Subject: Watertight cord plug for our three-phase machines

We hire out pumps, mixers and wash-down machines, and need a rewirable plug for their cords: a watertight pin and sleeve plug, 30 A, 480 V, three phases and earth. We expect to take 30,000 a year.

It must fit the IEC 60309-2 sockets on our sites. Shroud: 57.3 mm outside, 49.7 mm inside, 46 mm deep. Pins: 45 mm long on a 25 mm circle, three of 6 mm and the earth of 8 mm, at 5 o'clock seen from the socket. Key: 6 mm wide, 5.9 mm high, at the bottom. The socket's 70 mm rim stops 38 mm behind the plug's mouth. Its two opposed locking ramps are gripped 28.5 mm behind the mouth, across 72 mm. Splashproof sockets have a lid that hooks onto the plug 90 mm behind the mouth, about 40 mm above the axis.

Mated, it must hold IP67 from -30 to +60 °C, with 600 V insulation and no more than 50 K rise at the terminals. A gloved hand must lock it. Sockets sit close together, so keep within 105 mm across and 225 mm long, and under 0.7 kg.

Our electricians fit round cords of 9.5 to 31.8 mm with 12 to 8 AWG cores, on site, with hand tools. They must not be able to put the earth in the wrong place. Allow for 130 N to pull a stiff plug out and 80 N on the cord. A padlock with a 6 mm shackle must bar its use during repairs.

Our manufacturing partner has presswork, die casting, machining, plastics and rubber moulding, and the usual plating, spring and fastener suppliers.

## Design

**What the brief fixes**

The socket fixes the front 46 mm. My freedom lies behind it: how the contacts are held, how water is kept out, and how one plug takes cords from 9.5 to 31.8 mm. I size for 150 N on the pins and 100 N on the cord, above the 130 N and 80 N asked.

**1. One unbroken shell, with the contacts drawn out at the front**

A shell split lengthwise is easy to wire, but has two long seams to seal. I choose a one-piece housing, 166 mm long. The contacts form an insert that enters through the shroud. The cord comes in from the rear, is wired in front of the mouth, and the insert is pushed home.

This leaves two main closures: an O-ring round the insert and a gland round the cord. Between the insert's end and the gland's throat there are 70 mm for the cores.

The housing is PA6 V0. An aluminium shell of the same walls would weigh more than twice as much and would need earthing.

**2. Contacts trapped between two thermoset pieces**

Each pin is turned in one piece from brass C360, so no joint lies between socket and wire. A 6 mm pin carries 30 A / 28.3 mm² = 1.06 A/mm².

Behind it is an 11 mm barrel with a 4.5 mm wire bore, 15 mm deep. Crimped contacts would need a special tool, so two M4 set screws clamp the strands. The bore is 1 mm off centre, which leaves 4.25 mm of thread.

The barrels sit in pockets of a contact carrier, and a retainer closes them in. Both are BMC, which does not soften beside a hot terminal. A pull passes from the pin's shoulder to the retainer and into two 3.5 mm screws. If one pin takes all 150 N, 9 mm off the line between the screws, the insert also levers on the far rib, and the nearer screw carries about 140 N. With 10 mm of full thread in the housing, that is 140 N / (π × 3.5 × 10 mm²) = 1.3 MPa, against roughly 20 MPa at which wet PA6 yields in shear.

**3. The earth can go in at one place only**

The 8 mm pin passes only one hole of the retainer. A spline keys the retainer to the carrier, and a locator on the carrier runs between two ribs in the housing. The locator extends 20.8 mm behind the seat. At other angles the screws miss their bosses, except half a turn out. There the locator lands on a third rib and holds the insert 20.8 mm out, while the screws reach only 13 mm beyond its flange and cannot start.

An earth core on a phase pin would make the machine's frame live, so the carrier has the earth sign and L1 to L3 moulded in beside its wire funnels, and the fitter must prove continuity from earth pin to frame. The signs are 2.8 mm high and are read from the rear, where L1 to L3 follow the earth clockwise.

**4. Closing the face**

The carrier is a closed wall. O-rings seal each pin and each screw hole. A 44 x 3 mm ring round the rim is squeezed about 27% in the housing bore, and still about 11% if wet nylon grows by 2%.

**5. A separate ring pulls the plug in**

The key stops the housing from turning, so the ramps need a loose ring. Its two tabs stand 72 mm apart. Their ends slope at about 11°, run up the ramps, and the ring's back wall pulls the housing's flange and chloroprene gasket against the socket's rim. The gasket's lip stands 0.6 mm above its 2 mm body. I estimate that about 230 N flattens most of it.

The flange has a lobe round the key, reaching 40 mm from the axis. The ring's inside therefore has a radius of 41.6 mm, and its eight grip pads measure 92.6 mm across. It is PBT-GF30, which takes up little water.

A circlip would keep the ring on the body, but is one more piece. Four low beads do it: they reach a radius of 31.4 mm, against 30.6 mm for the ring's bore.

**6. One gland with nested sleeves**

A single bush closing from 31.8 to 9.5 mm over 12 mm of length must move 8.7 cm³ of rubber. The cap moves about 0.5 cm³ per millimetre, so that would take 17 mm of travel. Instead the gland has a 32 mm bore and holds four sleeves with bores of 27.5, 23, 18.5 and 14 mm. The fitter pushes out those too small for the cord.

The cap's 4 mm of travel moves 2 cm³. With only three sleeves the first step would be from 32 to 26 mm, which takes 3.3 cm³, and the bore's 1.25 mm ridge would barely touch a 26 mm cord. With four, all bores are 4.5 mm apart: 2 cm³ closes the 32 mm bore to 28.5 mm and its ridge to 26 mm, which has to seal on nothing thinner than 27.5 mm. The narrower bores close further. But if wet nylon grows by 2%, the gland's seat swallows about 0.6 cm³, and the widest bore's ridge closes only to about 27 mm, which barely touches a 27.5 mm cord. That ridge or the cap's travel must grow before release. The cap stops flush on the housing, so nobody has to judge the tightness. Four screws hold it, each 19.5 mm deep.

**7. Two jaws with removable liners**

Jaws for the whole cord range would need about 11 mm longer screws, whose ends would stick out further on thin cords. Removable liners split the range at 21 mm. Bare, the jaws open from 18.8 to 32.1 mm between grip ribs; with liners, from 8 to 21.3 mm.

The screws run through two ears on the cap, so a cord pull goes to the housing and not to the terminals.

**8. Locking out and hanging on**

A 10 mm hole through the shroud takes the padlock. A lug reaching 39.5 mm above the axis meets the lid's hook.

**How each family is made at 30,000 a year**

- Housing: injection moulded, parted through key and lug, with a core from each end. Bores taper and thick places are cored. The padlock hole is drilled.
- Ring, cap, jaws, liners: injection moulded in PBT-GF30. Windows behind the ring's tabs allow a straight pull; the cap needs two slides.
- Carrier and retainer: compression moulded, with draft and no undercuts.
- Pins: turned, cross-drilled and tapped.
- Gland, sleeves and gasket: compression moulded chloroprene, parted at an edge, not across a sealing face.
- Bought: O-rings, stainless screws and nickel-plated brass M4 nuts. The insert and the cap use the same 3.5 x 25 screw.

**Order of assembly**

1. Pass the ring over the housing from the rear, its slot over the lug, and tip it over the beads one after another.
2. Stretch the gasket over the shroud.
3. Put O-rings on the pins, push the pins into the carrier and start the terminal screws.
4. Add the remaining insert seals and the retainer, and drive its two screws.
5. Push the insert into the housing and drive the two face screws.
6. Nest the sleeves in the gland, seat it and screw the cap flush.
7. Fit liners and nuts to the jaws, and screw the jaws together across the ears.

On site, the cord is threaded through and wired before step 5.

**Check against the brief**

| Target | Verdict |
|---|---|
| Socket sizes, earth position, lid hook | Met by the nominal sizes; gauge the mouldings, also soaked, as 2% growth adds 1.1 mm to the shroud; if the sockets don't admit that, the housing needs a plastic that takes up less water |
| 105 mm across, 225 mm long | Met: 92.6 and 204.2 mm |
| Under 0.7 kg | To be weighed; the brass pins take about 0.12 kg |
| IP67, -30 to +60 °C | To be tested, with cords at both ends of the gland's and each sleeve's range |
| 600 V insulation, 50 K rise | To be tested |
| Locked by a gloved hand | Not met once the housing is soaked; dry, to be tested |
| 12 to 8 AWG | Met: 8.4 mm² of copper enters a 15.9 mm² bore, and the screws go down to 0.75 mm from its far wall |
| Cords 9.5 to 31.8 mm | Jaws span the range; the gland closes far enough by calculation while dry, but soaked its widest bore needs a higher ridge or more travel, and its sealing is to be tested |
| Hand tools | Met: screwdriver and 2 mm hexagon key |
| Earth in one place | Met for the contact: 20.8 mm stand-off against 13 mm of screw. Open for the cores: nothing stops a core from being wired to the wrong pin, and the buyer has still to be asked whether signs and a continuity test are enough |
| 130 N on the pins | Screw threads hold by calculation at 150 N on one pin; the retainer's bending is to be tested, and whether the beads hold when the plug is pulled by its ring has to be worked out |
| 80 N on the cord | Grip to be tested |
| 6 mm shackle | Met: 10 mm hole |
| 30,000 a year | Suits the moulds and bar turning chosen |

**Weak spots, accepted and open**

- On a 31.8 mm cord the clamp nuts are not full of thread until the jaws have squeezed it by 1.2 mm.
- The insert's bosses stand 30.6 mm apart, so the thickest cords must pass off centre, toward the guide ribs.
- With the jaws fully closed, the clamp screws' ends stand 3.7 mm proud.
- Nylon growth of 2% uses up the ring's whole 0.6 mm of radial play, so the ring can jam on a soaked housing. With 0.9 mm of play it would turn when soaked, but a dry body would no longer guide it. A guide that runs freely both dry and soaked has still to be worked out, and then tried on a soaked housing. The model below lacks it and can't be released without it.
- Pressed on square instead of tipped, the ring may crack. A jig that tips it has still to be designed.

design.py (build123d, millimetres) builds the pieces and their assembly, and ends with product, the parts list, where each made piece names the folder of its shop programs. Its other words: bodies: what moves as one, the first standing still; joins: how the copies of a body hold; joints: a tree, each at 0 in the pose drawn; after: joints that move first; stops: copies that meet at the end of a range; order: each copy with the way it comes from, and how far; show: about six seconds of the product at work; stands: false if it is held, hung or bolted down; comes_out: pulls right out; yearly: how many are made in a year; spec: the ratings, loads, sizes and flows of such a product; turn: leaves its place by turning; tools: tool points with their payload.

FILE: design.py
"""Watertight pin and sleeve plug, 30 A, 480 V, three poles and earth."""
from math import radians, tan

from build123d import *

# Each piece has the plug's axis as z, pointing to the socket, and y up. Angles are as seen from the socket.

DRAFT = 0.5
SLOPE = tan(radians(DRAFT))
PLAY = 0.2

# Mating face: IEC 60309-2, 30/32 A, four poles, earth for the socket's 7 h
SHROUD_R, SHROUD_DEPTH = 57.3 / 2, 46
MOUTH_R = 50.1 / 2  # 49.7 half way down
KEY_W, KEY_H, KEY_L = 6, 5.9, 9
PIN_CIRCLE_R, PIN_L, PHASE_D, EARTH_D = 25 / 2, 45, 6, 8
EARTH_ANGLE = -60  # the pins stand in the standard's places for 480 V

# Face gasket, 55 Shore A: the rim of a watertight IEC 60309-2 socket flattens its lip, a squeeze of 23%
GASKET_Z, GASKET_T, GASKET_BORE = -38, 2, 56
LIP_GAP, LIP_W, LIP_H, LIP_FLANK = 1.7, 1, 0.6, 30

# Housing; z = 0 at the mouth
HOUSING_L = 166
FLANGE_Z = GASKET_Z - GASKET_T
FLANGE_T, FLANGE_CONE, FLANGE_R, LOBE_R, LOBE_Y, PIP_R = 2.5, 0.6, 35, 10, -30, 2
BODY_R, BODY_Z = 30, -58  # guides the ring all the way from flange to beads
WAIST_R, WAIST_Z = 25.6, -131
BELL_R, BELL_Z, REAR_R = 30.3, -145, 30.2
WALL = 3.2
LUG_W, LUG_TOP, LUG_Z, LUG_FLAT, LUG_L = 4.4, 39.5, -90, 7.5, 27
BEAD_R, BEAD_CURVE = 31.4, 14  # they catch the ring by more than its side play
PADLOCK_D, PADLOCK_MOUTH, PADLOCK_Z, PADLOCK_ANGLE = 10, 12.5, -10.5, -46  # lock-out hole in the shroud
PADLOCK = Rot(Z=PADLOCK_ANGLE) * Pos(SHROUD_R, 0, PADLOCK_Z) * Rot(Y=90)
PANEL_W, PANEL_L, PANEL_Z, PANEL_DEPTH = 32, 13, -156, 0.6
TAPER_Z, SHELF_Z, SHELF_R = -94, -152, 22.5  # wiring chamber
BOSS_W, BOSS_L, RIB_W, RIB_R = 7.5, 20, 2, 20.6  # seat of the insert
BOSS_NOSE_R, GUIDE_X = 3.5, 21  # the thickest cord passes between bosses and guide ribs to be wired
SHUT_OFF = 3  # slope of the faces on which the mould's two cores meet
CORING_R, CORING_W, CORING_ARC, CORING_DEPTH = 26.5, 3.4, 67, 29  # pockets between the cap screws
CAP_PILOT_DEPTH = 23.5  # the cap screws' holes end well inside the bell's slope
FEED_W = 5  # a web in the lowest pocket leads the melt in from the gate

# Locking ring; z = 0 on the face that pulls the flange
RING_BORE_R = BODY_R + 0.6
RING_IN_R, RING_R, BAND_R, PAD_R = 41.6, 44.8, 45.7, 46.3
RING_BACK, RING_DEPTH, BAND_Z, PAD_W, PADS = 3, 17, 13, 11.5, 8
TAB_R, TAB_T, TAB_ARC = 36, 3, 30  # bayonet tabs, for the ramps of a watertight IEC 60309-2 socket
SLOT_W, SLOT_R, SLOT_ANGLE = 7.5, 40.5, 45
MARK_R, MARK_W, MARK_L, MARK_DEPTH = 40.5, 3, 9, 0.3  # sunk field on one tab
RING_ANGLE = 206
GASKET_SEAT = ((0, 0), (SHROUD_R, 0), (RING_IN_R, -FLANGE_CONE))  # coned as draft

# Insert; z = 0 where retainer and carrier meet
INSERT_R, RETAINER_T, PILOT_D = 24.3, 8.5, 5.5
GROOVE_R, GROOVE_W, GROOVE_DEPTH = 6.3, 1.4, 1.5
SLEEVE_L, CARRIER_FLANGE, CARRIER_FLOOR, TOWER_D, FUNNEL_D = 4, 6.5, 3, 16.5, 8
SEAL_BORE, SEAL_CORD, REBATE_R, REBATE_L = 44, 3, 22.4, 4
SCREW_SEAL_BORE, SCREW_SEAL_CORD, RECESS_D, RECESS_DEPTH = 3.5, 1.2, 6.6, 0.95  # O-rings at the screw holes
PINCH, NIB_R = 0.25, 0.8  # three nibs keep each in its recess
INSERT_SCREW_R, INSERT_SCREW_ANGLE, NOTCH_DEPTH = 19, EARTH_ANGLE + 135, 3
RETAINER_SCREW_R, LOCATOR_ANGLE = 17.5, EARTH_ANGLE + 45
LOCATOR_W, WELL_D = 13, 6.4  # keys the carrier to the housing
SPLINE_W, SPLINE_R, SPLINE_L = 2.5, 5.5, 4  # keys the retainer to the carrier
SIGN_Y, SIGN_LINE = 5.9, 0.4  # sunk signs beside the wire funnels
INSERT_SCREW_D, INSERT_SCREW_L, RETAINER_SCREW_D, RETAINER_SCREW_L = 3.5, 25, 2.9, 13
INSERT_Z = -SHROUD_DEPTH - RETAINER_T
SEAT_Z = INSERT_Z - CARRIER_FLANGE

# Pins; z = 0 on the shoulder
NOSE_L, NOSE_DROP, NOSE_R = 3, 1.7, 6
BARREL_D, BARREL_L, WIRE_D, WIRE_DEPTH, EDGE = 11, 20, 4.5, 15, 0.5  # for 12 to 8 AWG
WIRE_X = -1  # off centre, which leaves the terminal screws a diameter of thread
TERMINAL_D, TERMINAL_L, TERMINAL_ZS, TIP_GAP = 4, 10, (-9, -15.5), 0.75
PIN_SEAL_BORE, PIN_SEAL_CORD, PIN_SEAL_Z, NECK_D, NECK_W = 9, 1.5, -2, 9.2, 2  # O-ring and its groove
PIN_FLOAT = 0.3
PIN_POCKET_L = SLEEVE_L + BARREL_L + PIN_FLOAT
SHANK_L = PIN_L + RETAINER_T + SLEEVE_L
M4_PITCH, DRILL_POINT = 0.7, 0.3

# Gland and cap; z = 0 on the housing's rear face
GLAND_R, GLAND_L, GLAND_CONE, GLAND_SQUEEZE = 23, 16, 4, 4
GLAND_BORES = (32, 27.5, 23, 18.5, 14)  # gland and nested sleeves: each seals cords down to the next bore, the last to 9.5
RIDGE_H, RIDGE_TOP, RIDGE_FOOT = 1.25, 2, 6  # a ridge in each bore seals on the cord, or holds the next sleeve
GLAND_Z, SPIGOT_L = 6, 3  # the cap's spigot keeps the rubber out of the joint
THROAT_R = GLAND_R - GLAND_CONE
THROAT_Z, CAP_THROAT_Z = (GLAND_Z + way * (GLAND_L - GLAND_SQUEEZE) / 2 for way in (1, -1))
CAP_H, CAP_FLANGE, CAP_SCREW_R = 14.5, 5.5, CORING_R
EAR_W, EAR_IN, EAR_TOP, EAR_Z, EAR_WALL = 13, 20, 32, -3, 3.5
WINDOW_W, WINDOW_L, WINDOW_Z, WINDOW_FLOOR = 15, 4.5, -8.5, 20.8
SCALLOP_W, SCALLOP_DEPTH, SCALLOP_FLOOR = 21, 12, 21.9
CAP_SCREW_D, CAP_SCREW_L = INSERT_SCREW_D, INSERT_SCREW_L

# Cord clamp; z = 0 in the plane of its screws
JAW_W, JAW_H, JAW_END, JAW_CROWN, JAW_WALL = 23.5, 65, 20, 24.5, 2.5
CLAMP_SCREW_Y, CLAMP_SCREW_L, CLAMP_HOLE = 25.5, 40, 4.5
HEAD_SEAT, HEAD_POCKET, NUT_SEAT, NUT_W, NUT_T = 14.5, 8.8, 10.5, 7, 3.2
NUT_START = 1.7  # thread in the nuts with the jaws wide open; they are full once the ribs bite
CRUSH, CRUSH_R = 0.15, 0.5  # ribs that give as the nut is pressed in
CRADLE_X, CRADLE_R, GRIP_Z = 9.4, 16, 4.8  # grips cords of 21 to 31.8
LINER_X, LINER_R, LINER_H, LINER_W, LINER_RIB = 4, 13, 16, 17, 1.5  # grips cords of 9.5 to 21
LINER_SCREW_D, LINER_SCREW_L, LINER_SEAT = RETAINER_SCREW_D, RETAINER_SCREW_L, 8
POCKET_L, POCKET_PITCH, SLIT_W = 14, 23, 3  # coring of the jaw
CLAMP_Z = -CAP_H - PLAY - JAW_W / 2
JAW_TRAVEL = (CLAMP_SCREW_L - HEAD_SEAT - NUT_SEAT - NUT_START) / 2


def pin_places():
    return PolarLocations(PIN_CIRCLE_R, 4, EARTH_ANGLE)


def insert_screw_places():
    return PolarLocations(INSERT_SCREW_R, 2, INSERT_SCREW_ANGLE)


def retainer_screw_places():
    return PolarLocations(RETAINER_SCREW_R, 2, LOCATOR_ANGLE)


def cap_screw_places():
    return PolarLocations(CAP_SCREW_R, 4, 45)


def key_outline(grow=0):
    with BuildSketch() as outline:
        with Locations((0, -SHROUD_R)):
            SlotOverall(2 * (KEY_H + grow), KEY_W + 2 * grow, rotation=90)
    return outline.sketch


def flange_plate(back, front):
    """A disc with a lobe, which follows the socket's rim round its keyway; its faces run through the points (r, z)."""
    with BuildPart() as plate:
        with BuildSketch():
            Circle(FLANGE_R)
            with Locations(Pos(0, LOBE_Y) * Rot(Z=90)):
                Circle(LOBE_R)
        extrude(amount=FLANGE_T + 1, both=True)
        fillet(plate.edges().filter_by(Axis.Z).group_by(Axis.Y)[0], 4)
        with BuildSketch(Plane.XZ):
            Polygon(*back, *reversed(front), align=None)
        revolve(axis=Axis.Z, mode=Mode.INTERSECT)
    return plate.part


def coring_outline():
    with BuildLine() as path:
        CenterArc((0, 0), CORING_R, 90 - CORING_ARC / 2, CORING_ARC)
    with BuildSketch() as outline:
        with PolarLocations(0, 4):
            SlotArc(path.wire(), CORING_W)
    return outline.sketch


def boss_relief():
    """A wedge cores out the insert's bosses from the rear. It passes inside the throat, which leaves the gland's seat whole."""
    tip_z, tip = SEAT_Z - BOSS_L, BOSS_W / 2 + 0.5
    root = tip + (tip_z - SHELF_Z) * tan(radians(SHUT_OFF))
    with BuildPart() as relief:
        with BuildSketch(Plane.XY.offset(SHELF_Z)):
            Circle(THROAT_R)
        extrude(amount=tip_z - SHELF_Z, taper=DRAFT)
        with BuildSketch(Plane.YZ.rotated((0, 0, INSERT_SCREW_ANGLE))):
            Polygon((-root, SHELF_Z), (root, SHELF_Z), (tip, tip_z), (-tip, tip_z), align=None)
        extrude(amount=GLAND_R, both=True, mode=Mode.INTERSECT)
    return relief.part


def housing_room():
    """Shroud bore, wiring chamber and gland seat, less the bosses and ribs that carry the insert."""
    throat_z = THROAT_Z - HOUSING_L
    with BuildSketch() as boss:
        half = BOSS_W / 2
        Polygon((-BOSS_NOSE_R, -half), (1.2, -half), (4, -1), (6, -1), (6, 1), (4, 1), (1.2, half), (-BOSS_NOSE_R, half), align=None)
        fillet(boss.vertices().group_by(Axis.X)[0], BOSS_NOSE_R)
    with BuildSketch() as ribs:  # two guide the carrier's locator; the third stops it if the insert is half a turn out
        with Locations((GUIDE_X, 0)), GridLocations(0, LOCATOR_W + RIB_W + 2 * PLAY, 1, 2):
            Rectangle(6, RIB_W, align=(Align.MIN, Align.CENTER))
        with Locations((-RIB_R, 0)):
            Rectangle(6, RIB_W, align=(Align.MAX, Align.CENTER))
    with BuildPart() as room:
        with BuildSketch(Plane.XZ) as profile:
            Polygon((0, 0), (0, -HOUSING_L), (GLAND_R + 0.6, -HOUSING_L), (GLAND_R + 0.1, 1 - HOUSING_L),
                    (GLAND_R, throat_z - GLAND_CONE), (THROAT_R, throat_z), (THROAT_R, SHELF_Z), (SHELF_R, SHELF_Z),
                    (SHELF_R + 0.2, WAIST_Z), (MOUTH_R + TAPER_Z * SLOPE, TAPER_Z), (MOUTH_R, -1), (MOUTH_R + 0.5, 0), align=None)
            fillet(profile.vertices().sort_by_distance((THROAT_R, throat_z))[0], 1)
        revolve(axis=Axis.Z)
        with BuildSketch(Plane.XY.offset(SHELF_Z)):
            with insert_screw_places():
                add(boss.sketch)
            add(ribs.sketch, rotation=LOCATOR_ANGLE)
            offset(amount=(SEAT_Z - SHELF_Z) * SLOPE, kind=Kind.INTERSECTION)
        extrude(amount=SEAT_Z - SHELF_Z, taper=DRAFT, mode=Mode.SUBTRACT)
        add(boss_relief())
    return room.part


def housing_moulding():
    with BuildPart() as lug:
        with BuildSketch(Plane.YZ) as side:
            Polygon((WAIST_R, LUG_Z - 0.5), (LUG_TOP, LUG_Z), (LUG_TOP, LUG_Z + LUG_FLAT), (BODY_R - 1, LUG_Z + LUG_L),
                    (WAIST_R, LUG_Z + LUG_L), align=None)
            fillet(side.vertices().group_by(Axis.X)[-1], 2)
        extrude(amount=LUG_W / 2, both=True)
        fillet([e for f in lug.faces().filter_by(Axis.X) for e in f.edges() if e.center().Y > BODY_R], 0.8)
    with BuildPart() as bead:  # the ring rides up its ramp and is caught by its ledge
        with BuildSketch(Plane.XZ):
            Polygon((0, -3.3), (BEAD_CURVE - 2, -3.3), (BEAD_CURVE, -0.4), (BEAD_CURVE, 0), (0, 0), align=None)
        revolve(axis=Axis.Z)
    flange_back = ((0, -FLANGE_T), (RING_BORE_R + 0.5, -FLANGE_T), (RING_IN_R, 0.5 - FLANGE_T))
    with BuildPart() as panel:
        with BuildSketch(Plane.YZ):
            with Locations((0, PANEL_Z)):
                RectangleRounded(PANEL_W, PANEL_L, 1)
        extrude(amount=-FLANGE_R)
        with Locations((0, 0, PANEL_Z)):
            Cylinder(REAR_R - PANEL_DEPTH, 2 * PANEL_L, mode=Mode.SUBTRACT)
    with BuildPart() as coring:
        with BuildSketch(Plane.XY.offset(-HOUSING_L)):
            add(coring_outline())
            Rectangle(FEED_W, REAR_R, align=(Align.CENTER, Align.MAX), mode=Mode.SUBTRACT)
        extrude(amount=CORING_DEPTH, taper=DRAFT)
        with BuildSketch(Plane.XZ):
            Polygon((BELL_R - 1.7, BELL_Z), (BELL_R, WAIST_Z), (WAIST_R - 1.7, WAIST_Z), align=None)
        revolve(axis=Axis.Z, mode=Mode.SUBTRACT)
    with BuildPart() as housing:
        with BuildSketch(Plane.XZ) as profile:
            Polygon((0, 0), (0, -HOUSING_L), (REAR_R, -HOUSING_L), (BELL_R, BELL_Z), (WAIST_R, WAIST_Z), (BODY_R, BODY_Z),
                    (BODY_R, FLANGE_Z - 1), (SHROUD_R, FLANGE_Z - 1), (SHROUD_R, 0), align=None)
            fillet([v for v in profile.vertices() if round(v.Y) in (BELL_Z, WAIST_Z)], 6)
            fillet(profile.vertices().group_by(Axis.Y)[-1].sort_by(Axis.X)[-1], 0.8)
        revolve(axis=Axis.Z)
        with Locations((0, 0, FLANGE_Z)):
            add(flange_plate(flange_back, GASKET_SEAT))
        with BuildSketch():
            add(key_outline())
        extrude(amount=-KEY_L)
        with Locations((0, PIP_R - SHROUD_R - KEY_H + PLAY, FLANGE_Z)):  # locates the gasket's lobe
            Cylinder(PIP_R, 2 * GASKET_T)
        add(lug.part)
        fillet(housing.edges(Select.NEW), 0.7)
        with Locations((0, 0, BODY_Z)), PolarLocations(BEAD_R - BEAD_CURVE, 4, 45):
            add(bead.part)
        add(panel.part, mode=Mode.SUBTRACT)
        add(housing_room(), mode=Mode.SUBTRACT)
        with BuildSketch(Plane.XY.offset(SEAT_Z)):  # pilot holes for thread-forming screws
            with insert_screw_places():
                Circle(0.4 * INSERT_SCREW_D)
        extrude(amount=2 - BOSS_L, taper=DRAFT, mode=Mode.SUBTRACT)
        with BuildSketch(Plane.XY.offset(-HOUSING_L)):
            with cap_screw_places():
                Circle(0.4 * CAP_SCREW_D)
        extrude(amount=CAP_PILOT_DEPTH, taper=DRAFT, mode=Mode.SUBTRACT)
        add(coring.part, mode=Mode.SUBTRACT)
    return housing.part


def make_housing():
    with BuildPart() as housing:
        add(housing_moulding())
        with Locations(PADLOCK):
            CounterSinkHole(PADLOCK_D / 2, PADLOCK_MOUTH / 2, 2 * WALL, 90)
    return housing.part


def make_face_gasket():
    with BuildPart() as lip:  # follows the socket's rim
        for grow, flank, mode in ((LIP_GAP + LIP_W, LIP_FLANK, Mode.ADD), (LIP_GAP, -LIP_FLANK, Mode.SUBTRACT)):
            with BuildSketch(Plane.XY.offset(GASKET_T)):
                Circle(SHROUD_R + grow)
                add(key_outline(grow))
            extrude(amount=LIP_H, taper=flank, mode=mode)
    with BuildPart() as gasket:
        add(flange_plate(GASKET_SEAT, ((0, GASKET_T), (RING_IN_R, GASKET_T))))
        with BuildSketch():
            Circle(GASKET_BORE / 2)  # stretched on the shroud
            add(key_outline())
        extrude(amount=GASKET_T, both=True, mode=Mode.SUBTRACT)
        add(lip.part)
    return gasket.part


def tab_outline():
    with BuildSketch() as outline:
        with PolarLocations(0, 2):
            half = RING_R * tan(radians(TAB_ARC / 2))
            Polygon((0, 0), (RING_R, -half), (RING_R, half), align=None)
        Circle(TAB_R, mode=Mode.SUBTRACT)
        Circle(RING_IN_R + 0.4, mode=Mode.INTERSECT)
    return outline.sketch


def tab_section():
    """The tabs thin out at both ends, as a lead-in for the socket's ramps."""
    with BuildPart() as section:
        with BuildSketch(Plane.YZ):
            Polygon((-4, RING_DEPTH - TAB_T), (4, RING_DEPTH - TAB_T), (20, RING_DEPTH), (-20, RING_DEPTH), align=None)
        extrude(amount=RING_R, both=True)
    return section.part


def tab_windows():
    with BuildPart() as windows:  # the tool forms the tabs through the back wall
        with BuildSketch(Plane.XY.offset(-RING_BACK)):
            add(tab_outline())
            offset(amount=0.5, kind=Kind.INTERSECTION)
        extrude(amount=RING_BACK + RING_DEPTH - 0.5, taper=1.5)
        add(tab_section(), mode=Mode.SUBTRACT)
    return windows.part


def make_locking_ring():
    with BuildPart() as pads:
        with BuildSketch(Plane.XY.offset(-RING_BACK)):
            with PolarLocations(RING_R, PADS):
                Trapezoid(PAD_W + 2, 6, 70, rotation=-90)
        extrude(amount=RING_BACK + RING_DEPTH, taper=-1)
        with BuildSketch(Plane.XZ):
            Polygon((0, -RING_BACK), (RING_R - 1.5, -RING_BACK), (PAD_R - 0.7, 1 - RING_BACK), (PAD_R, BAND_Z),
                    (BAND_R - 0.5, RING_DEPTH - 1), (0, RING_DEPTH - 1), align=None)
        revolve(axis=Axis.Z, mode=Mode.INTERSECT)
    with BuildPart() as tabs:
        with BuildSketch():
            add(tab_outline())
            offset(amount=0.1, kind=Kind.INTERSECTION)
        extrude(amount=RING_DEPTH)
        add(tab_section(), mode=Mode.INTERSECT)
    with BuildPart() as ring:
        with BuildSketch(Plane.XZ) as profile:
            Polygon((0, -RING_BACK), (RING_R - 0.3, -RING_BACK), (RING_R, BAND_Z - 0.5), (BAND_R, BAND_Z),
                    (BAND_R - 0.2, RING_DEPTH), (0, RING_DEPTH), align=None)
            fillet([v for v in profile.vertices() if v.X > 0 and v.Y in (-RING_BACK, RING_DEPTH)], 1)
        revolve(axis=Axis.Z)
        add(pads.part)
        with BuildSketch(Plane.XZ) as hollow:
            Polygon((0, 0), (RING_IN_R, 0), (RING_IN_R + 0.25, RING_DEPTH), (0, RING_DEPTH), align=None)
            fillet(hollow.vertices().sort_by(Axis.X)[2], 0.8)
        revolve(axis=Axis.Z, mode=Mode.SUBTRACT)
        add(tab_windows(), mode=Mode.SUBTRACT)
        add(tabs.part)
        Hole(RING_BORE_R)
        with BuildSketch(Plane.XY.offset(-1)) as slot:  # passes the housing's lug; its mouth is bevelled
            with PolarLocations(RING_BORE_R, 1, SLOT_ANGLE):
                RectangleRounded(2 * (SLOT_R - RING_BORE_R), SLOT_W, 2)
        extrude(amount=-RING_BACK, mode=Mode.SUBTRACT)
        extrude(slot.sketch, 1.6, taper=-30, mode=Mode.SUBTRACT)
        with BuildSketch(Plane.XY.offset(RING_DEPTH)):
            with Locations((MARK_R, 0)):
                RectangleRounded(MARK_W, MARK_L, 0.5)
        extrude(amount=-MARK_DEPTH, mode=Mode.SUBTRACT)
    return ring.part


def spline_outline(grow=0):
    with BuildSketch() as outline:
        Rectangle(SPLINE_R + grow, SPLINE_W + 2 * grow, LOCATOR_ANGLE, align=(Align.MIN, Align.CENTER))
    return outline.sketch


def seal_recess():
    with BuildSketch() as recess:
        Circle(RECESS_D / 2)
        with PolarLocations(SCREW_SEAL_BORE / 2 + SCREW_SEAL_CORD - PINCH + NIB_R, 3):
            Circle(NIB_R, mode=Mode.SUBTRACT)
    return recess.sketch


def make_retainer():
    face = Plane.XY.offset(RETAINER_T)
    earth, *phases = pin_places().locations
    with BuildPart() as retainer:
        with BuildSketch(Plane.XZ):
            Polygon((PILOT_D / 2 + 0.1, 0), (INSERT_R, 0), (INSERT_R - 0.15, RETAINER_T), (PILOT_D / 2, RETAINER_T), align=None)
        revolve(axis=Axis.Z)
        with BuildSketch():  # sleeves bear on the barrels and lengthen the creepage path
            with pin_places():
                Circle(BARREL_D / 2 + PLAY)
        extrude(amount=-SLEEVE_L, taper=1)
        with BuildSketch(face):
            with Locations(earth):
                Circle((EARTH_D + PLAY) / 2)
            with Locations(*phases):
                Circle((PHASE_D + PLAY) / 2)
        extrude(amount=-RETAINER_T - SLEEVE_L, taper=-DRAFT, mode=Mode.SUBTRACT)
        with BuildSketch(face):  # creepage grooves
            with Locations(*phases):
                Circle(GROOVE_R)
                Circle(GROOVE_R - GROOVE_W, mode=Mode.SUBTRACT)
        extrude(amount=-GROOVE_DEPTH, mode=Mode.SUBTRACT)
        with BuildSketch(face):
            with insert_screw_places(), Locations((4, 0)):
                SlotCenterToCenter(8, 7.4)
        extrude(amount=-NOTCH_DEPTH, taper=1, mode=Mode.SUBTRACT)
        with BuildSketch():
            with insert_screw_places():
                Circle((INSERT_SCREW_D + PLAY) / 2)
        extrude(amount=RETAINER_T, taper=-DRAFT, mode=Mode.SUBTRACT)
        with BuildSketch():  # pilot holes, wide for a thermoset
            with retainer_screw_places():
                Circle(0.44 * RETAINER_SCREW_D)
        extrude(amount=RETAINER_SCREW_L - CARRIER_FLANGE + 0.7, taper=DRAFT, mode=Mode.SUBTRACT)
        extrude(spline_outline(PLAY), SPLINE_L + 2 * PLAY, taper=1, mode=Mode.SUBTRACT)
    return retainer.part


def carrier_pockets():
    """The barrels' pockets, with a lead-in for their O-rings, and the seal recesses at the retainer screws."""
    with BuildPart() as pockets:
        with BuildSketch(Plane.XY.offset(-PIN_POCKET_L)):
            with pin_places():
                Circle((BARREL_D + PLAY) / 2)
        extrude(amount=PIN_POCKET_L, taper=-DRAFT)
        with pin_places():
            Cone(BARREL_D / 2, BARREL_D / 2 + 0.8, 2, align=(Align.CENTER, Align.CENTER, Align.MAX))
        with BuildSketch():
            with retainer_screw_places():
                add(seal_recess())
        extrude(amount=-RECESS_DEPTH)
    return pockets.part


def core_signs():
    """Earth, L1, L2 and L3 in strokes (x, y, width, height), as the fitter reads them from the rear."""
    line = SIGN_LINE
    earth = [(0, 0.85, line, 1.1), (0, 0.3, 3.2, line), (0, -0.45, 2, line), (0, -1.2, 0.8, line)]
    letter = [(-1.7, 0, line, 2.8), (-1.1, -1.2, 1.6, line)]
    bars = [(1.1, y, 1.6, line) for y in (1.2, 0, -1.2)]
    one = [(0.7, 0, line, 2.8)]
    two = [*bars, (1.7, 0.6, line, 1.6), (0.5, -0.6, line, 1.6)]
    three = [*bars, (1.7, 0, line, 2.8)]
    with BuildSketch() as signs:
        for n, strokes in enumerate((earth, letter + one, letter + two, letter + three)):
            with PolarLocations(PIN_CIRCLE_R, 1, EARTH_ANGLE + 90 * n):
                for x, y, width, height in strokes:
                    with Locations((x, SIGN_Y - y)):
                        Rectangle(width, height)
    return signs.sketch


def make_contact_carrier():
    length = PIN_POCKET_L + CARRIER_FLOOR
    slot_z = TERMINAL_ZS[0] - SLEEVE_L + TERMINAL_D / 2 + 1
    flange_back, rear = Plane.XY.offset(-CARRIER_FLANGE), Plane.XY.offset(-length)
    with BuildPart() as carrier:
        with BuildSketch(Plane.XZ):
            Polygon((0, 0), (0, -CARRIER_FLANGE), (INSERT_R - 0.1, -CARRIER_FLANGE), (INSERT_R, -REBATE_L),
                    (REBATE_R, -REBATE_L), (REBATE_R - REBATE_L * SLOPE, 0), align=None)
        revolve(axis=Axis.Z)
        with BuildSketch():
            Circle(PIN_CIRCLE_R)
        extrude(amount=-length, taper=1)
        with BuildSketch():
            with pin_places():
                Circle(TOWER_D / 2)
        extrude(amount=-length, taper=1)
        with BuildSketch():  # this spigot fills the retainer's unused pilot hole
            Circle(PILOT_D / 2)
        extrude(amount=RETAINER_T - 1, taper=1)
        extrude(spline_outline(), SPLINE_L, taper=1)
        with BuildSketch(flange_back):  # the locator is longer than the insert screws reach; a retainer screw lies in its well
            Rectangle(INSERT_R, LOCATOR_W, LOCATOR_ANGLE, align=(Align.MIN, Align.CENTER))
            Circle(INSERT_R - PLAY, mode=Mode.INTERSECT)
        extrude(amount=CARRIER_FLANGE - length, taper=3)
        with BuildSketch(flange_back):
            with PolarLocations(RETAINER_SCREW_R, 1, LOCATOR_ANGLE):
                Circle(WELL_D / 2)
        extrude(amount=CARRIER_FLANGE - length, taper=-1, mode=Mode.SUBTRACT)
        add(carrier_pockets(), mode=Mode.SUBTRACT)
        with BuildSketch(rear):  # wire funnels
            with pin_places(), Locations((WIRE_X, 0)):
                Circle(FUNNEL_D / 2)
        extrude(amount=CARRIER_FLOOR, taper=22, mode=Mode.SUBTRACT)
        with BuildSketch(rear):
            add(core_signs())
        extrude(amount=MARK_DEPTH, mode=Mode.SUBTRACT)
        with BuildSketch(rear):
            Circle(4)
        extrude(amount=length - CARRIER_FLANGE, taper=1, mode=Mode.SUBTRACT)
        with BuildSketch(Plane.XY.offset(slot_z)):  # tool slots, in which the terminal screws key the pins
            with pin_places(), Locations((BARREL_D / 2 - 0.4, 0)):
                Rectangle(4, TERMINAL_D + 0.6, align=(Align.MIN, Align.CENTER))
        extrude(amount=-slot_z - length, taper=-DRAFT, mode=Mode.SUBTRACT)
        with BuildSketch():
            with insert_screw_places():
                Circle((INSERT_SCREW_D + PLAY) / 2)
            with retainer_screw_places():
                Circle((RETAINER_SCREW_D + PLAY) / 2)
        extrude(amount=-CARRIER_FLANGE, taper=-DRAFT, mode=Mode.SUBTRACT)
        with BuildSketch(flange_back):
            with insert_screw_places():
                add(seal_recess())
        extrude(amount=RECESS_DEPTH, mode=Mode.SUBTRACT)
    return carrier.part


def contact_pin(d):
    r, barrel_r, wire_r, floor = d / 2, BARREL_D / 2, WIRE_D / 2, WIRE_DEPTH - BARREL_L
    with BuildPart() as pin:
        with BuildSketch(Plane.XZ):
            with BuildLine():
                Polyline((r - NOSE_DROP, SHANK_L), (0, SHANK_L), (0, -BARREL_L), (barrel_r - EDGE, -BARREL_L),
                         (barrel_r, EDGE - BARREL_L), (barrel_r, -0.2), (barrel_r - 0.2, 0), (r, 0), (r, SHANK_L - NOSE_L))
                RadiusArc((r, SHANK_L - NOSE_L), (r - NOSE_DROP, SHANK_L), -NOSE_R)
            make_face()
            with Locations((barrel_r, PIN_SEAL_Z)):
                Rectangle(BARREL_D - NECK_D, NECK_W, mode=Mode.SUBTRACT)
        revolve(axis=Axis.Z)
        with BuildSketch(Plane.XZ):
            with Locations((WIRE_X, 0)):
                Polygon((0, -BARREL_L), (wire_r + EDGE, -BARREL_L), (wire_r, EDGE - BARREL_L), (wire_r, floor),
                        (0, floor + DRILL_POINT * WIRE_D), align=None)
        revolve(axis=Axis((WIRE_X, 0, 0), (0, 0, 1)), mode=Mode.SUBTRACT)
        with BuildSketch(Plane.YZ):
            with Locations(*[(0, z) for z in TERMINAL_ZS]):
                Circle(TERMINAL_D / 2)
        extrude(amount=BARREL_D, mode=Mode.SUBTRACT)
    return pin.part


def make_phase_pin():
    return contact_pin(PHASE_D)


def make_earth_pin():
    return contact_pin(EARTH_D)


def gland_bore(d):
    r, end = d / 2, GLAND_L / 2
    with BuildPart() as bore:
        with BuildSketch(Plane.XZ):
            Polygon((0, -end), (r, -end), (r, -RIDGE_FOOT / 2), (r - RIDGE_H, -RIDGE_TOP / 2), (r - RIDGE_H, RIDGE_TOP / 2),
                    (r, RIDGE_FOOT / 2), (r, end), (0, end), align=None)
        revolve(axis=Axis.Z)
    return bore.part


def make_gland():
    """Drawn free: screwed flush, the cap shortens it by GLAND_SQUEEZE, and the two cones close it on the cord."""
    with BuildPart() as gland:
        Cylinder(GLAND_R, GLAND_L)
        chamfer(gland.edges().filter_by(GeomType.CIRCLE), GLAND_CONE)
        add(gland_bore(GLAND_BORES[0]), mode=Mode.SUBTRACT)
    return gland.part


def gland_sleeve(n):
    """The fitter pushes out the sleeves that are too small for his cord."""
    with BuildPart() as sleeve:
        add(gland_bore(GLAND_BORES[n - 1]))
        add(gland_bore(GLAND_BORES[n]), mode=Mode.SUBTRACT)
    return sleeve.part


def make_large_gland_sleeve():
    return gland_sleeve(1)


def make_middle_gland_sleeve():
    return gland_sleeve(2)


def make_small_gland_sleeve():
    return gland_sleeve(3)


def make_smallest_gland_sleeve():
    return gland_sleeve(4)


def ear_channel():
    with BuildPart() as channel:  # the ears are hollow toward the cord
        with BuildSketch(Plane.XY.offset(-CAP_FLANGE)):
            RectangleRounded(EAR_W - 2 * EAR_WALL, 2 * (EAR_TOP - EAR_WALL), 1)
        extrude(amount=-CAP_H - JAW_W, taper=-DRAFT)
    return channel.part


def cap_pockets():
    with BuildPart() as pockets:  # under the ears' walls
        with BuildSketch():
            with PolarLocations(0, 2, 90), PolarLocations(25.6, 2, -18, 72):
                SlotOverall(4.6, 3.6)
        extrude(amount=3 - CAP_H, taper=1)
    return pockets.part


def make_gland_cap():
    ear_end = CLAMP_Z - JAW_W / 2
    with BuildPart() as cap:
        with BuildSketch(Plane.XZ):
            Polygon((GLAND_R - 0.1, 0), (GLAND_R - PLAY, SPIGOT_L), (THROAT_R + SPIGOT_L - CAP_THROAT_Z, SPIGOT_L),
                    (THROAT_R, CAP_THROAT_Z), (EAR_IN - 0.5, -CAP_H),
                    (REAR_R - 1, -CAP_H), (REAR_R - 0.2, 0.8 - CAP_H), (REAR_R, EAR_Z), (REAR_R, -0.5), (REAR_R - 0.5, 0), align=None)
        revolve(axis=Axis.Z)
        with BuildSketch(Plane.XY.offset(-CAP_FLANGE)) as scallops:
            with cap_screw_places(), Locations((SCALLOP_FLOOR + SCALLOP_DEPTH / 2 - CAP_SCREW_R, 0)):
                Trapezoid(SCALLOP_W, SCALLOP_DEPTH, 65, rotation=90)
            fillet(scallops.vertices(), 3)
        extrude(amount=CAP_FLANGE - CAP_H, taper=-1, mode=Mode.SUBTRACT)
        with BuildSketch(Plane.XY.offset(EAR_Z)) as ears:
            with PolarLocations((EAR_IN + EAR_TOP) / 2, 2, 90):
                RectangleRounded(EAR_TOP - EAR_IN, EAR_W, 1)
        extrude(amount=ear_end - EAR_Z, taper=DRAFT)
        extrude(ears.sketch, -EAR_Z - 0.5, taper=45)  # their fronts slope down to the rim
        add(ear_channel(), mode=Mode.SUBTRACT)
        with BuildSketch():
            add(coring_outline())
        extrude(amount=EAR_Z, taper=1, mode=Mode.SUBTRACT)
        add(cap_pockets(), mode=Mode.SUBTRACT)
        with cap_screw_places():
            Hole(CAP_SCREW_D / 2 + PLAY)
        for side in (Plane.YZ, Plane.YZ.rotated((0, 0, 180))):
            with BuildSketch(side.offset(WINDOW_FLOOR)):  # side pocket with its pointer and rib
                with Locations((0, WINDOW_Z)):
                    Rectangle(WINDOW_W, WINDOW_L)
                    with Locations((2.5, -WINDOW_L / 2)):
                        RegularPolygon(2.6, 3, rotation=-90)
            extrude(amount=REAR_R - WINDOW_FLOOR, taper=-DRAFT, mode=Mode.SUBTRACT)
            with BuildSketch(side.offset(WINDOW_FLOOR)):
                with Locations((-2, WINDOW_Z)):
                    Rectangle(4, WINDOW_L + 1)
            extrude(amount=REAR_R - WINDOW_FLOOR - 1.5, taper=DRAFT)
        with BuildSketch(Plane.YZ):
            with Locations((CLAMP_SCREW_Y, CLAMP_Z), (-CLAMP_SCREW_Y, CLAMP_Z)):
                Circle(CLAMP_HOLE / 2)
        extrude(amount=EAR_W, both=True, mode=Mode.SUBTRACT)
    return cap.part


def jaw_pockets():
    with BuildPart() as pockets:  # they leave two grip ribs across the cradle
        with BuildSketch(Plane.YZ.offset(EAR_W / 2)):
            with GridLocations(0, JAW_W - 2 * JAW_WALL - SLIT_W, 1, 2):
                RectangleRounded(JAW_H - 2 * WALL, SLIT_W, 1)
            with GridLocations(POCKET_PITCH, 0, 2, 1):
                RectangleRounded(POCKET_L, 2 * GRIP_Z - JAW_WALL, 1)
        extrude(amount=JAW_CROWN, taper=DRAFT)
        with BuildSketch():
            Ellipse(JAW_CROWN - WALL, 0.75 * JAW_H)
        extrude(amount=JAW_W, both=True, mode=Mode.INTERSECT)
    return pockets.part


def make_clamp_jaw():
    """x points away from the cord."""
    face, half = EAR_W / 2, JAW_H / 2
    inner = Plane.YZ.offset(face)
    with BuildPart() as jaw:
        with BuildSketch(inner):
            RectangleRounded(JAW_H, JAW_W, 2.5)
        extrude(amount=JAW_CROWN, taper=1)
        with BuildSketch():
            with BuildLine():
                ThreePointArc((JAW_END, -half), (JAW_CROWN, 0), (JAW_END, half))
                Polyline((JAW_END, half), (0, half + 1), (0, -half - 1), (JAW_END, -half))
            make_face()
        extrude(amount=JAW_W, both=True, mode=Mode.INTERSECT)
        fillet(jaw.faces().sort_by(Axis.X)[-1].edges(), 1.2)
        add(jaw_pockets(), mode=Mode.SUBTRACT)
        with Locations((CRADLE_X - CRADLE_R, 0)):
            Cylinder(CRADLE_R, JAW_W, mode=Mode.SUBTRACT)
            with Locations((0, 0, JAW_W / 2), (0, 0, -JAW_W / 2)):
                Cylinder(CRADLE_R + 1, 3 * JAW_WALL, mode=Mode.SUBTRACT)
        with BuildSketch(inner):
            with GridLocations(2 * CLAMP_SCREW_Y, 0, 2, 1):
                Circle(CLAMP_HOLE / 2)
        extrude(amount=JAW_CROWN, taper=-DRAFT, mode=Mode.SUBTRACT)
        with BuildSketch(inner):  # pilot hole for the liner's screw
            Circle(0.44 * LINER_SCREW_D)
        extrude(amount=JAW_CROWN - JAW_WALL - face, taper=DRAFT, mode=Mode.SUBTRACT)
        with BuildSketch(Plane.YZ.offset(HEAD_SEAT)):
            with Locations((-CLAMP_SCREW_Y, 0)):
                Circle(HEAD_POCKET / 2)
        extrude(amount=JAW_CROWN - HEAD_SEAT, taper=-1, mode=Mode.SUBTRACT)
        with BuildSketch(Plane.YZ.offset(NUT_SEAT + NUT_T)):
            with Locations((CLAMP_SCREW_Y, 0)):
                Rectangle(NUT_W + 2 * PLAY, HEAD_POCKET - PLAY)
        extrude(amount=JAW_CROWN - NUT_SEAT, taper=-1, mode=Mode.SUBTRACT)
        with BuildSketch(Plane.YZ.offset(NUT_SEAT)):
            with Locations((CLAMP_SCREW_Y, 0)):
                RegularPolygon((NUT_W + PLAY) / 2, 6, major_radius=False, rotation=30)
                with PolarLocations(NUT_W / 2 - CRUSH + CRUSH_R, 6):
                    Circle(CRUSH_R, mode=Mode.SUBTRACT)
        extrude(amount=NUT_T, mode=Mode.SUBTRACT)
    return jaw.part


def make_jaw_liner():
    with BuildPart() as liner:
        with BuildSketch(Plane.YZ):
            RectangleRounded(LINER_H, LINER_W, 1)
        extrude(amount=CRADLE_X + 1, taper=1)
        with Locations((CRADLE_X - CRADLE_R, 0)):
            Cylinder(CRADLE_R, JAW_W, mode=Mode.INTERSECT)
        with Locations((LINER_X - LINER_R, 0)):
            Cylinder(LINER_R, JAW_W, mode=Mode.SUBTRACT)
            with Locations(*[(0, 0, 2 * GRIP_Z * k) for k in (-1, 0, 1)]):  # grooves leave two grip ribs
                Cylinder(LINER_R + LINER_RIB, 2 * GRIP_Z - JAW_WALL, mode=Mode.SUBTRACT)
        with Locations(Pos(X=LINER_X) * Rot(Y=-90)):  # the screw's head lies below the groove's floor, clear of the cord
            CounterBoreHole(LINER_SCREW_D / 2 + PLAY, LINER_SCREW_D + PLAY, LINER_SEAT - LINER_X)
    return liner.part


def pan_screw(d, length, head_d, head_h, tip_d, tip_l):
    with BuildPart() as screw:
        with BuildSketch(Plane.XZ):
            with BuildLine():
                Polyline((0.3 * head_d, head_h), (0, head_h), (0, -length), (tip_d / 2, -length), (d / 2, tip_l - length),
                         (d / 2, 0), (head_d / 2, 0), (head_d / 2, 0.45 * head_h))
                RadiusArc((head_d / 2, 0.45 * head_h), (0.3 * head_d, head_h), -head_h)
            make_face()
        revolve(axis=Axis.Z)
        with BuildSketch(Plane.XY.offset(head_h)):
            Rectangle(d, d / 4)
            Rectangle(d / 4, d)
        extrude(amount=-0.6 * head_h, mode=Mode.SUBTRACT)
    return screw.part


def tapping_screw(d, length):
    return pan_screw(d, length, 1.9 * d, 0.83 * d, 0.2 * d, 0.8 * d)


def make_clamp_screw():
    return pan_screw(4, CLAMP_SCREW_L, 8, 3.1, 3.1, 0.5)


def make_cap_screw():
    return tapping_screw(CAP_SCREW_D, CAP_SCREW_L)


def make_insert_screw():
    return tapping_screw(INSERT_SCREW_D, INSERT_SCREW_L)


def make_retainer_screw():
    return tapping_screw(RETAINER_SCREW_D, RETAINER_SCREW_L)


def make_liner_screw():
    return tapping_screw(LINER_SCREW_D, LINER_SCREW_L)


def make_terminal_screw():
    with BuildPart() as screw:
        Cylinder(TERMINAL_D / 2, TERMINAL_L, align=(Align.CENTER, Align.CENTER, Align.MAX))
        chamfer(screw.edges().sort_by(Axis.Z)[0], 0.5)
        with BuildSketch():
            RegularPolygon(1, 6, major_radius=False)
        extrude(amount=-2.5, mode=Mode.SUBTRACT)
    return screw.part


def make_clamp_nut():
    with BuildPart() as nut:
        with BuildSketch():
            RegularPolygon(NUT_W / 2, 6, major_radius=False)
        extrude(amount=NUT_T)
        Hole(2)
    return nut.part


def o_ring(bore, cord):
    with BuildPart() as seal:
        Torus((bore + cord) / 2, cord / 2)
    return seal.part


def make_insert_seal():
    return o_ring(SEAL_BORE, SEAL_CORD)


def make_pin_seal():
    return o_ring(PIN_SEAL_BORE, PIN_SEAL_CORD)


def make_screw_seal():
    return o_ring(SCREW_SEAL_BORE, SCREW_SEAL_CORD)


PLUG = Pos(Z=BAND_R) * Plane.YZ.location
RING = PLUG * Pos(Z=FLANGE_Z - FLANGE_T) * Rot(Z=RING_ANGLE)
INSERT = PLUG * Pos(Z=INSERT_Z)
REAR = PLUG * Pos(Z=-HOUSING_L)
GLAND = REAR * Pos(Z=GLAND_Z)
PINS = [INSERT * place * Pos(Z=-SLEEVE_L) for place in pin_places()]
TERMINALS = [pin * Pos(WIRE_X + WIRE_D / 2 + TERMINAL_L, 0, z) * Rot(Y=90) for pin in PINS for z in TERMINAL_ZS]
SCREW_SEALS = [*[INSERT * place * Pos(Z=-RECESS_DEPTH / 2) for place in retainer_screw_places()],
               *[INSERT * place * Pos(Z=RECESS_DEPTH / 2 - CARRIER_FLANGE) for place in insert_screw_places()]]
JAWS = [REAR * Pos(Z=CLAMP_Z) * Rot(Z=angle) for angle in (180, 0)]
CLAMP_SCREWS = [jaw * Pos(HEAD_SEAT, -CLAMP_SCREW_Y) * Rot(Y=90) for jaw in JAWS]

if __name__ == "__main__":
    phase_pin, jaw, liner, nut = make_phase_pin(), make_clamp_jaw(), make_jaw_liner(), make_clamp_nut()
    terminal_screw, retainer_screw, insert_screw = make_terminal_screw(), make_retainer_screw(), make_insert_screw()
    cap_screw, clamp_screw, liner_screw = make_cap_screw(), make_clamp_screw(), make_liner_screw()
    pin_seal, screw_seal = make_pin_seal(), make_screw_seal()
    assembly = Compound(children=[
        PLUG * make_housing(),  # Housing-1
        RING * make_locking_ring(),  # Locking ring-1
        PLUG * Pos(Z=FLANGE_Z) * make_face_gasket(),  # Face gasket-1
        INSERT * make_contact_carrier(),  # Contact carrier-1
        INSERT * make_retainer(),  # Retainer-1
        INSERT * Pos(Z=-REBATE_L / 2) * make_insert_seal(),  # Insert seal-1
        *[place * Pos(Z=PIN_SEAL_Z) * pin_seal for place in PINS],  # Pin seal
        *[place * screw_seal for place in SCREW_SEALS],  # Screw seal
        PINS[0] * make_earth_pin(),  # Earth pin-1
        *[place * phase_pin for place in PINS[1:]],  # Phase pin
        *[place * terminal_screw for place in TERMINALS],  # Terminal screw
        *[INSERT * place * Pos(Z=-CARRIER_FLANGE) * Rot(X=180) * retainer_screw for place in retainer_screw_places()],  # Retainer screw
        *[INSERT * place * Pos(Z=RETAINER_T - NOTCH_DEPTH) * insert_screw for place in insert_screw_places()],  # Insert screw
        GLAND * make_gland(),  # Gland-1
        GLAND * make_large_gland_sleeve(),  # Large gland sleeve-1
        GLAND * make_middle_gland_sleeve(),  # Middle gland sleeve-1
        GLAND * make_small_gland_sleeve(),  # Small gland sleeve-1
        GLAND * make_smallest_gland_sleeve(),  # Smallest gland sleeve-1
        REAR * make_gland_cap(),  # Gland cap-1
        *[REAR * place * Pos(Z=-CAP_FLANGE) * Rot(X=180) * cap_screw for place in cap_screw_places()],  # Cap screw
        *[place * jaw for place in JAWS],  # Clamp jaw
        *[place * liner for place in JAWS],  # Jaw liner
        *[place * Pos(X=LINER_SEAT) * Rot(Y=-90) * liner_screw for place in JAWS],  # Liner screw
        *[place * Pos(NUT_SEAT, CLAMP_SCREW_Y) * Rot(Y=90) * nut for place in JAWS],  # Clamp nut
        *[place * clamp_screw for place in CLAMP_SCREWS],  # Clamp screw
    ])


def copies(name, count):
    return [f"{name}-{n + 1}" for n in range(count)]


def z_axis_of(place):
    return {"at": list(place.position), "axis": list(place.z_axis.direction)}


GREY = {"material": "PBT-GF30 V0", "finish": "#8e9093 plastic"}
RUBBER = {"material": "rubber CR", "finish": "black rubber"}
GLAND_SET = ["Gland-1", "Large gland sleeve-1", "Middle gland sleeve-1", "Small gland sleeve-1", "Smallest gland sleeve-1"]
RING_FLOAT = FLANGE_Z - FLANGE_T - RING_BACK - BODY_Z
TERMINAL_TURNS = 360 * (WIRE_D - TIP_GAP) / M4_PITCH
JAW_TURNS = 360 * JAW_TRAVEL / M4_PITCH
FRONT, BACK, NEAR, FAR = [1, 0, 0], [-1, 0, 0], [0, -1, 0], [0, 1, 0]

product = {
    "name": "Watertight pin and sleeve plug, 30 A 480 V",
    "yearly": 30000,
    "pieces": {
        "Housing": {"folder": "housing", "material": "PA6 V0", "finish": "#b0352b plastic"},
        "Locking ring": {"folder": "locking_ring", **GREY},
        "Face gasket": {"folder": "face_gasket", **RUBBER},
        "Contact carrier": {"folder": "contact_carrier", "material": "BMC", "finish": "white plastic"},
        "Retainer": {"folder": "retainer", "material": "BMC", "finish": "#333333 plastic"},
        "Earth pin": {"folder": "earth_pin", "material": "brass C360", "finish": "brass"},
        "Phase pin": {"folder": "phase_pin", "material": "brass C360", "finish": "brass"},
        "Gland": {"folder": "gland", **RUBBER},
        "Large gland sleeve": {"folder": "large_gland_sleeve", **RUBBER},
        "Middle gland sleeve": {"folder": "middle_gland_sleeve", **RUBBER},
        "Small gland sleeve": {"folder": "small_gland_sleeve", **RUBBER},
        "Smallest gland sleeve": {"folder": "smallest_gland_sleeve", **RUBBER},
        "Gland cap": {"folder": "gland_cap", **GREY},
        "Clamp jaw": {"folder": "clamp_jaw", **GREY},
        "Jaw liner": {"folder": "jaw_liner", **GREY},
        "Insert seal": {"bought": f"ORING {SEAL_BORE}x{SEAL_CORD}", "material": "rubber CR"},
        "Pin seal": {"bought": f"ORING {PIN_SEAL_BORE}x{PIN_SEAL_CORD}", "material": "rubber CR"},
        "Screw seal": {"bought": f"ORING {SCREW_SEAL_BORE}x{SCREW_SEAL_CORD}", "material": "rubber CR"},
        # the tapping screws cut their thread in the thermoset and form it elsewhere
        **{name: {"bought": size, "material": "stainless steel 304", "finish": "stainless steel"} for name, size in (
            ("Terminal screw", f"ISO4026 M{TERMINAL_D}x{TERMINAL_L}"),
            ("Retainer screw", f"TAPPING {RETAINER_SCREW_D}x{RETAINER_SCREW_L}"),
            ("Insert screw", f"TAPPING {INSERT_SCREW_D}x{INSERT_SCREW_L}"),
            ("Cap screw", f"TAPPING {CAP_SCREW_D}x{CAP_SCREW_L}"),
            ("Liner screw", f"TAPPING {LINER_SCREW_D}x{LINER_SCREW_L}"),
            ("Clamp screw", f"ISO7045 M4x{CLAMP_SCREW_L}"))},
        "Clamp nut": {"bought": "ISO4032 M4", "material": "brass", "finish": "nickel"},
    },
    "bodies": {
        "plug": ["Housing-1"],
        "ring": ["Locking ring-1"],
        **{f"jaw {n}": [f"Clamp jaw-{n}", f"Jaw liner-{n}", f"Liner screw-{n}", f"Clamp nut-{n}"] for n in (1, 2)},
        **{f"screw {n}": [f"Clamp screw-{n}"] for n in (1, 2)},
        **{f"terminal {n}": [f"Terminal screw-{n}"] for n in range(1, 9)},
    },
    "joins": [
        ["Locking ring-1", "Housing-1", "snap"],
        ["Face gasket-1", "Housing-1", "press"],  # stretched on by 2%
        *[[inner, outer, "snap"] for outer, inner in zip(GLAND_SET, GLAND_SET[1:])],
        *[[f"Clamp nut-{n}", f"Clamp jaw-{n}", "press"] for n in (1, 2)],
    ],
    "joints": [
        {"name": "lock", "type": "turn-slide", "on": "plug", "moves": "ring", **z_axis_of(RING),
         "range": {"slide": [-RING_FLOAT, 0], "turn": [-180, 180]}},  # off a socket it turns without end
        # the jaws float as a pair, and come off with their screws
        *[{"name": f"open {n}", "type": "slide", "on": "plug", "moves": f"jaw {n}", **z_axis_of(CLAMP_SCREWS[n - 1]),
           "range": [0, JAW_TRAVEL], "after": {"loosen 1": JAW_TURNS, "loosen 2": JAW_TURNS}} for n in (1, 2)],
        *[{"name": f"loosen {n}", "type": "screw", "on": f"jaw {3 - n}", "moves": f"screw {n}", **z_axis_of(CLAMP_SCREWS[n - 1]),
           "pitch": M4_PITCH, "range": [0, 2 * JAW_TURNS + 5 * 360], "comes_out": True} for n in (1, 2)],
        # these are worked with the insert withdrawn, and then also back right out
        *[{"name": f"tighten {n}", "type": "screw", "on": "plug", "moves": f"terminal {n}", **z_axis_of(place),
           "pitch": M4_PITCH, "range": [-TERMINAL_TURNS, 0]} for n, place in enumerate(TERMINALS, 1)],
    ],
    "stops": [
        *[{"joint": "lock.slide", "at": at, "between": ["Locking ring-1", "Housing-1"]} for at in (0, -RING_FLOAT)],
        *[{"joint": f"open {n}", "at": 0, "between": [f"Clamp jaw-{n}", "Gland cap-1"]} for n in (1, 2)],
        *[{"joint": f"open {n}", "at": JAW_TRAVEL, "between": [f"Clamp jaw-{n}", f"Clamp screw-{n}"]} for n in (1, 2)],
        *[{"joint": f"loosen {n}", "at": 0, "between": [f"Clamp screw-{n}", f"Clamp jaw-{n}"]} for n in (1, 2)],
    ],
    "order": [
        {"put": ["Housing-1"]},
        {"put": ["Locking ring-1"], "from": BACK, "travel": 150, "turn": {**z_axis_of(RING), "angle": 90 - RING_ANGLE - SLOT_ANGLE}},
        {"put": ["Face gasket-1"], "from": FRONT, "travel": 55},
        *[{"group": f"contact {n}", "steps": [{"put": [pin]}, {"put": [f"Pin seal-{n}"], "from": FRONT, "travel": 65}]}
          for n, pin in enumerate(["Earth pin-1", *copies("Phase pin", 3)], 1)],
        {"group": "insert", "steps": [
            {"put": ["Contact carrier-1"]},
            *[{"put": [f"@contact {n}"], "from": FRONT, "travel": 35} for n in range(1, 5)],
            *[{"put": [name], "from": z_axis_of(place)["axis"], "travel": 12} for name, place in zip(copies("Terminal screw", 8), TERMINALS)],
            {"put": ["Insert seal-1", "Screw seal-1", "Screw seal-2"], "from": FRONT, "travel": 60},
            {"put": ["Retainer-1"], "from": FRONT, "travel": 65},
            {"put": [*copies("Retainer screw", 2), "Screw seal-3", "Screw seal-4"], "from": BACK, "travel": 40}]},
        {"put": ["@insert"], "from": FRONT, "travel": 90},
        {"put": copies("Insert screw", 2), "from": FRONT, "travel": 80},
        {"group": "gland", "steps": [{"put": ["Gland-1"]}, *[{"put": [name], "from": BACK, "travel": 20} for name in GLAND_SET[1:]]]},
        {"put": ["@gland"], "from": BACK, "travel": 20},
        {"put": ["Gland cap-1"], "from": BACK, "travel": 20},
        {"put": copies("Cap screw", 4), "from": BACK, "travel": 60},
        *[step for n, out, inward in ((1, NEAR, FAR), (2, FAR, NEAR)) for step in (
            {"group": f"jaw {n}", "steps": [
                {"put": [f"Clamp jaw-{n}"]},
                {"put": [f"Jaw liner-{n}"], "from": inward, "travel": 15},
                {"put": [f"Liner screw-{n}"], "from": inward, "travel": 20},
                {"put": [f"Clamp nut-{n}"], "from": out, "travel": 15}]},
            {"put": [f"@jaw {n}"], "from": out, "travel": 35})],
        {"put": ["Clamp screw-1"], "from": NEAR, "travel": 55},
        {"put": ["Clamp screw-2"], "from": FAR, "travel": 55},
    ],
    "show": [
        {"move": {"loosen 1": 2 * JAW_TURNS, "loosen 2": 2 * JAW_TURNS, "open 1": JAW_TRAVEL, "open 2": JAW_TRAVEL}, "seconds": 1.5},
        {"move": {"loosen 1": 0, "loosen 2": 0, "open 1": 0, "open 2": 0}, "seconds": 1.5},
        {"move": {"lock.turn": -90, "lock.slide": -RING_FLOAT}, "seconds": 1},
        {"move": {"lock.slide": 0}, "seconds": 0.7},
        {"move": {"lock.turn": 0}, "seconds": 1.3},
    ],
    "stands": False,
    "spec": {
        # 10 kA holds behind the supply's fuse, and IP67 with a cord fitted and locked to a socket
        "volts": 480, "amps": 30, "hz": 60, "ka": 10, "watts_lost": 3, "ip": 67, "size": [204, 92, 92],
        "mates": [["Housing-1", "CEE 32 4 plug"]],
        "loads": [*[{"on": name, "newtons": 50, "way": BACK} for name in copies("Jaw liner", 2)],  # a cord pull of 100 N
                  {"on": "Earth pin-1", "newtons": 150, "way": FRONT}],
        "swap": {"pull": BACK, "grip": "Housing-1", "release": "lock", "live": True, "tools": False},
    },
}
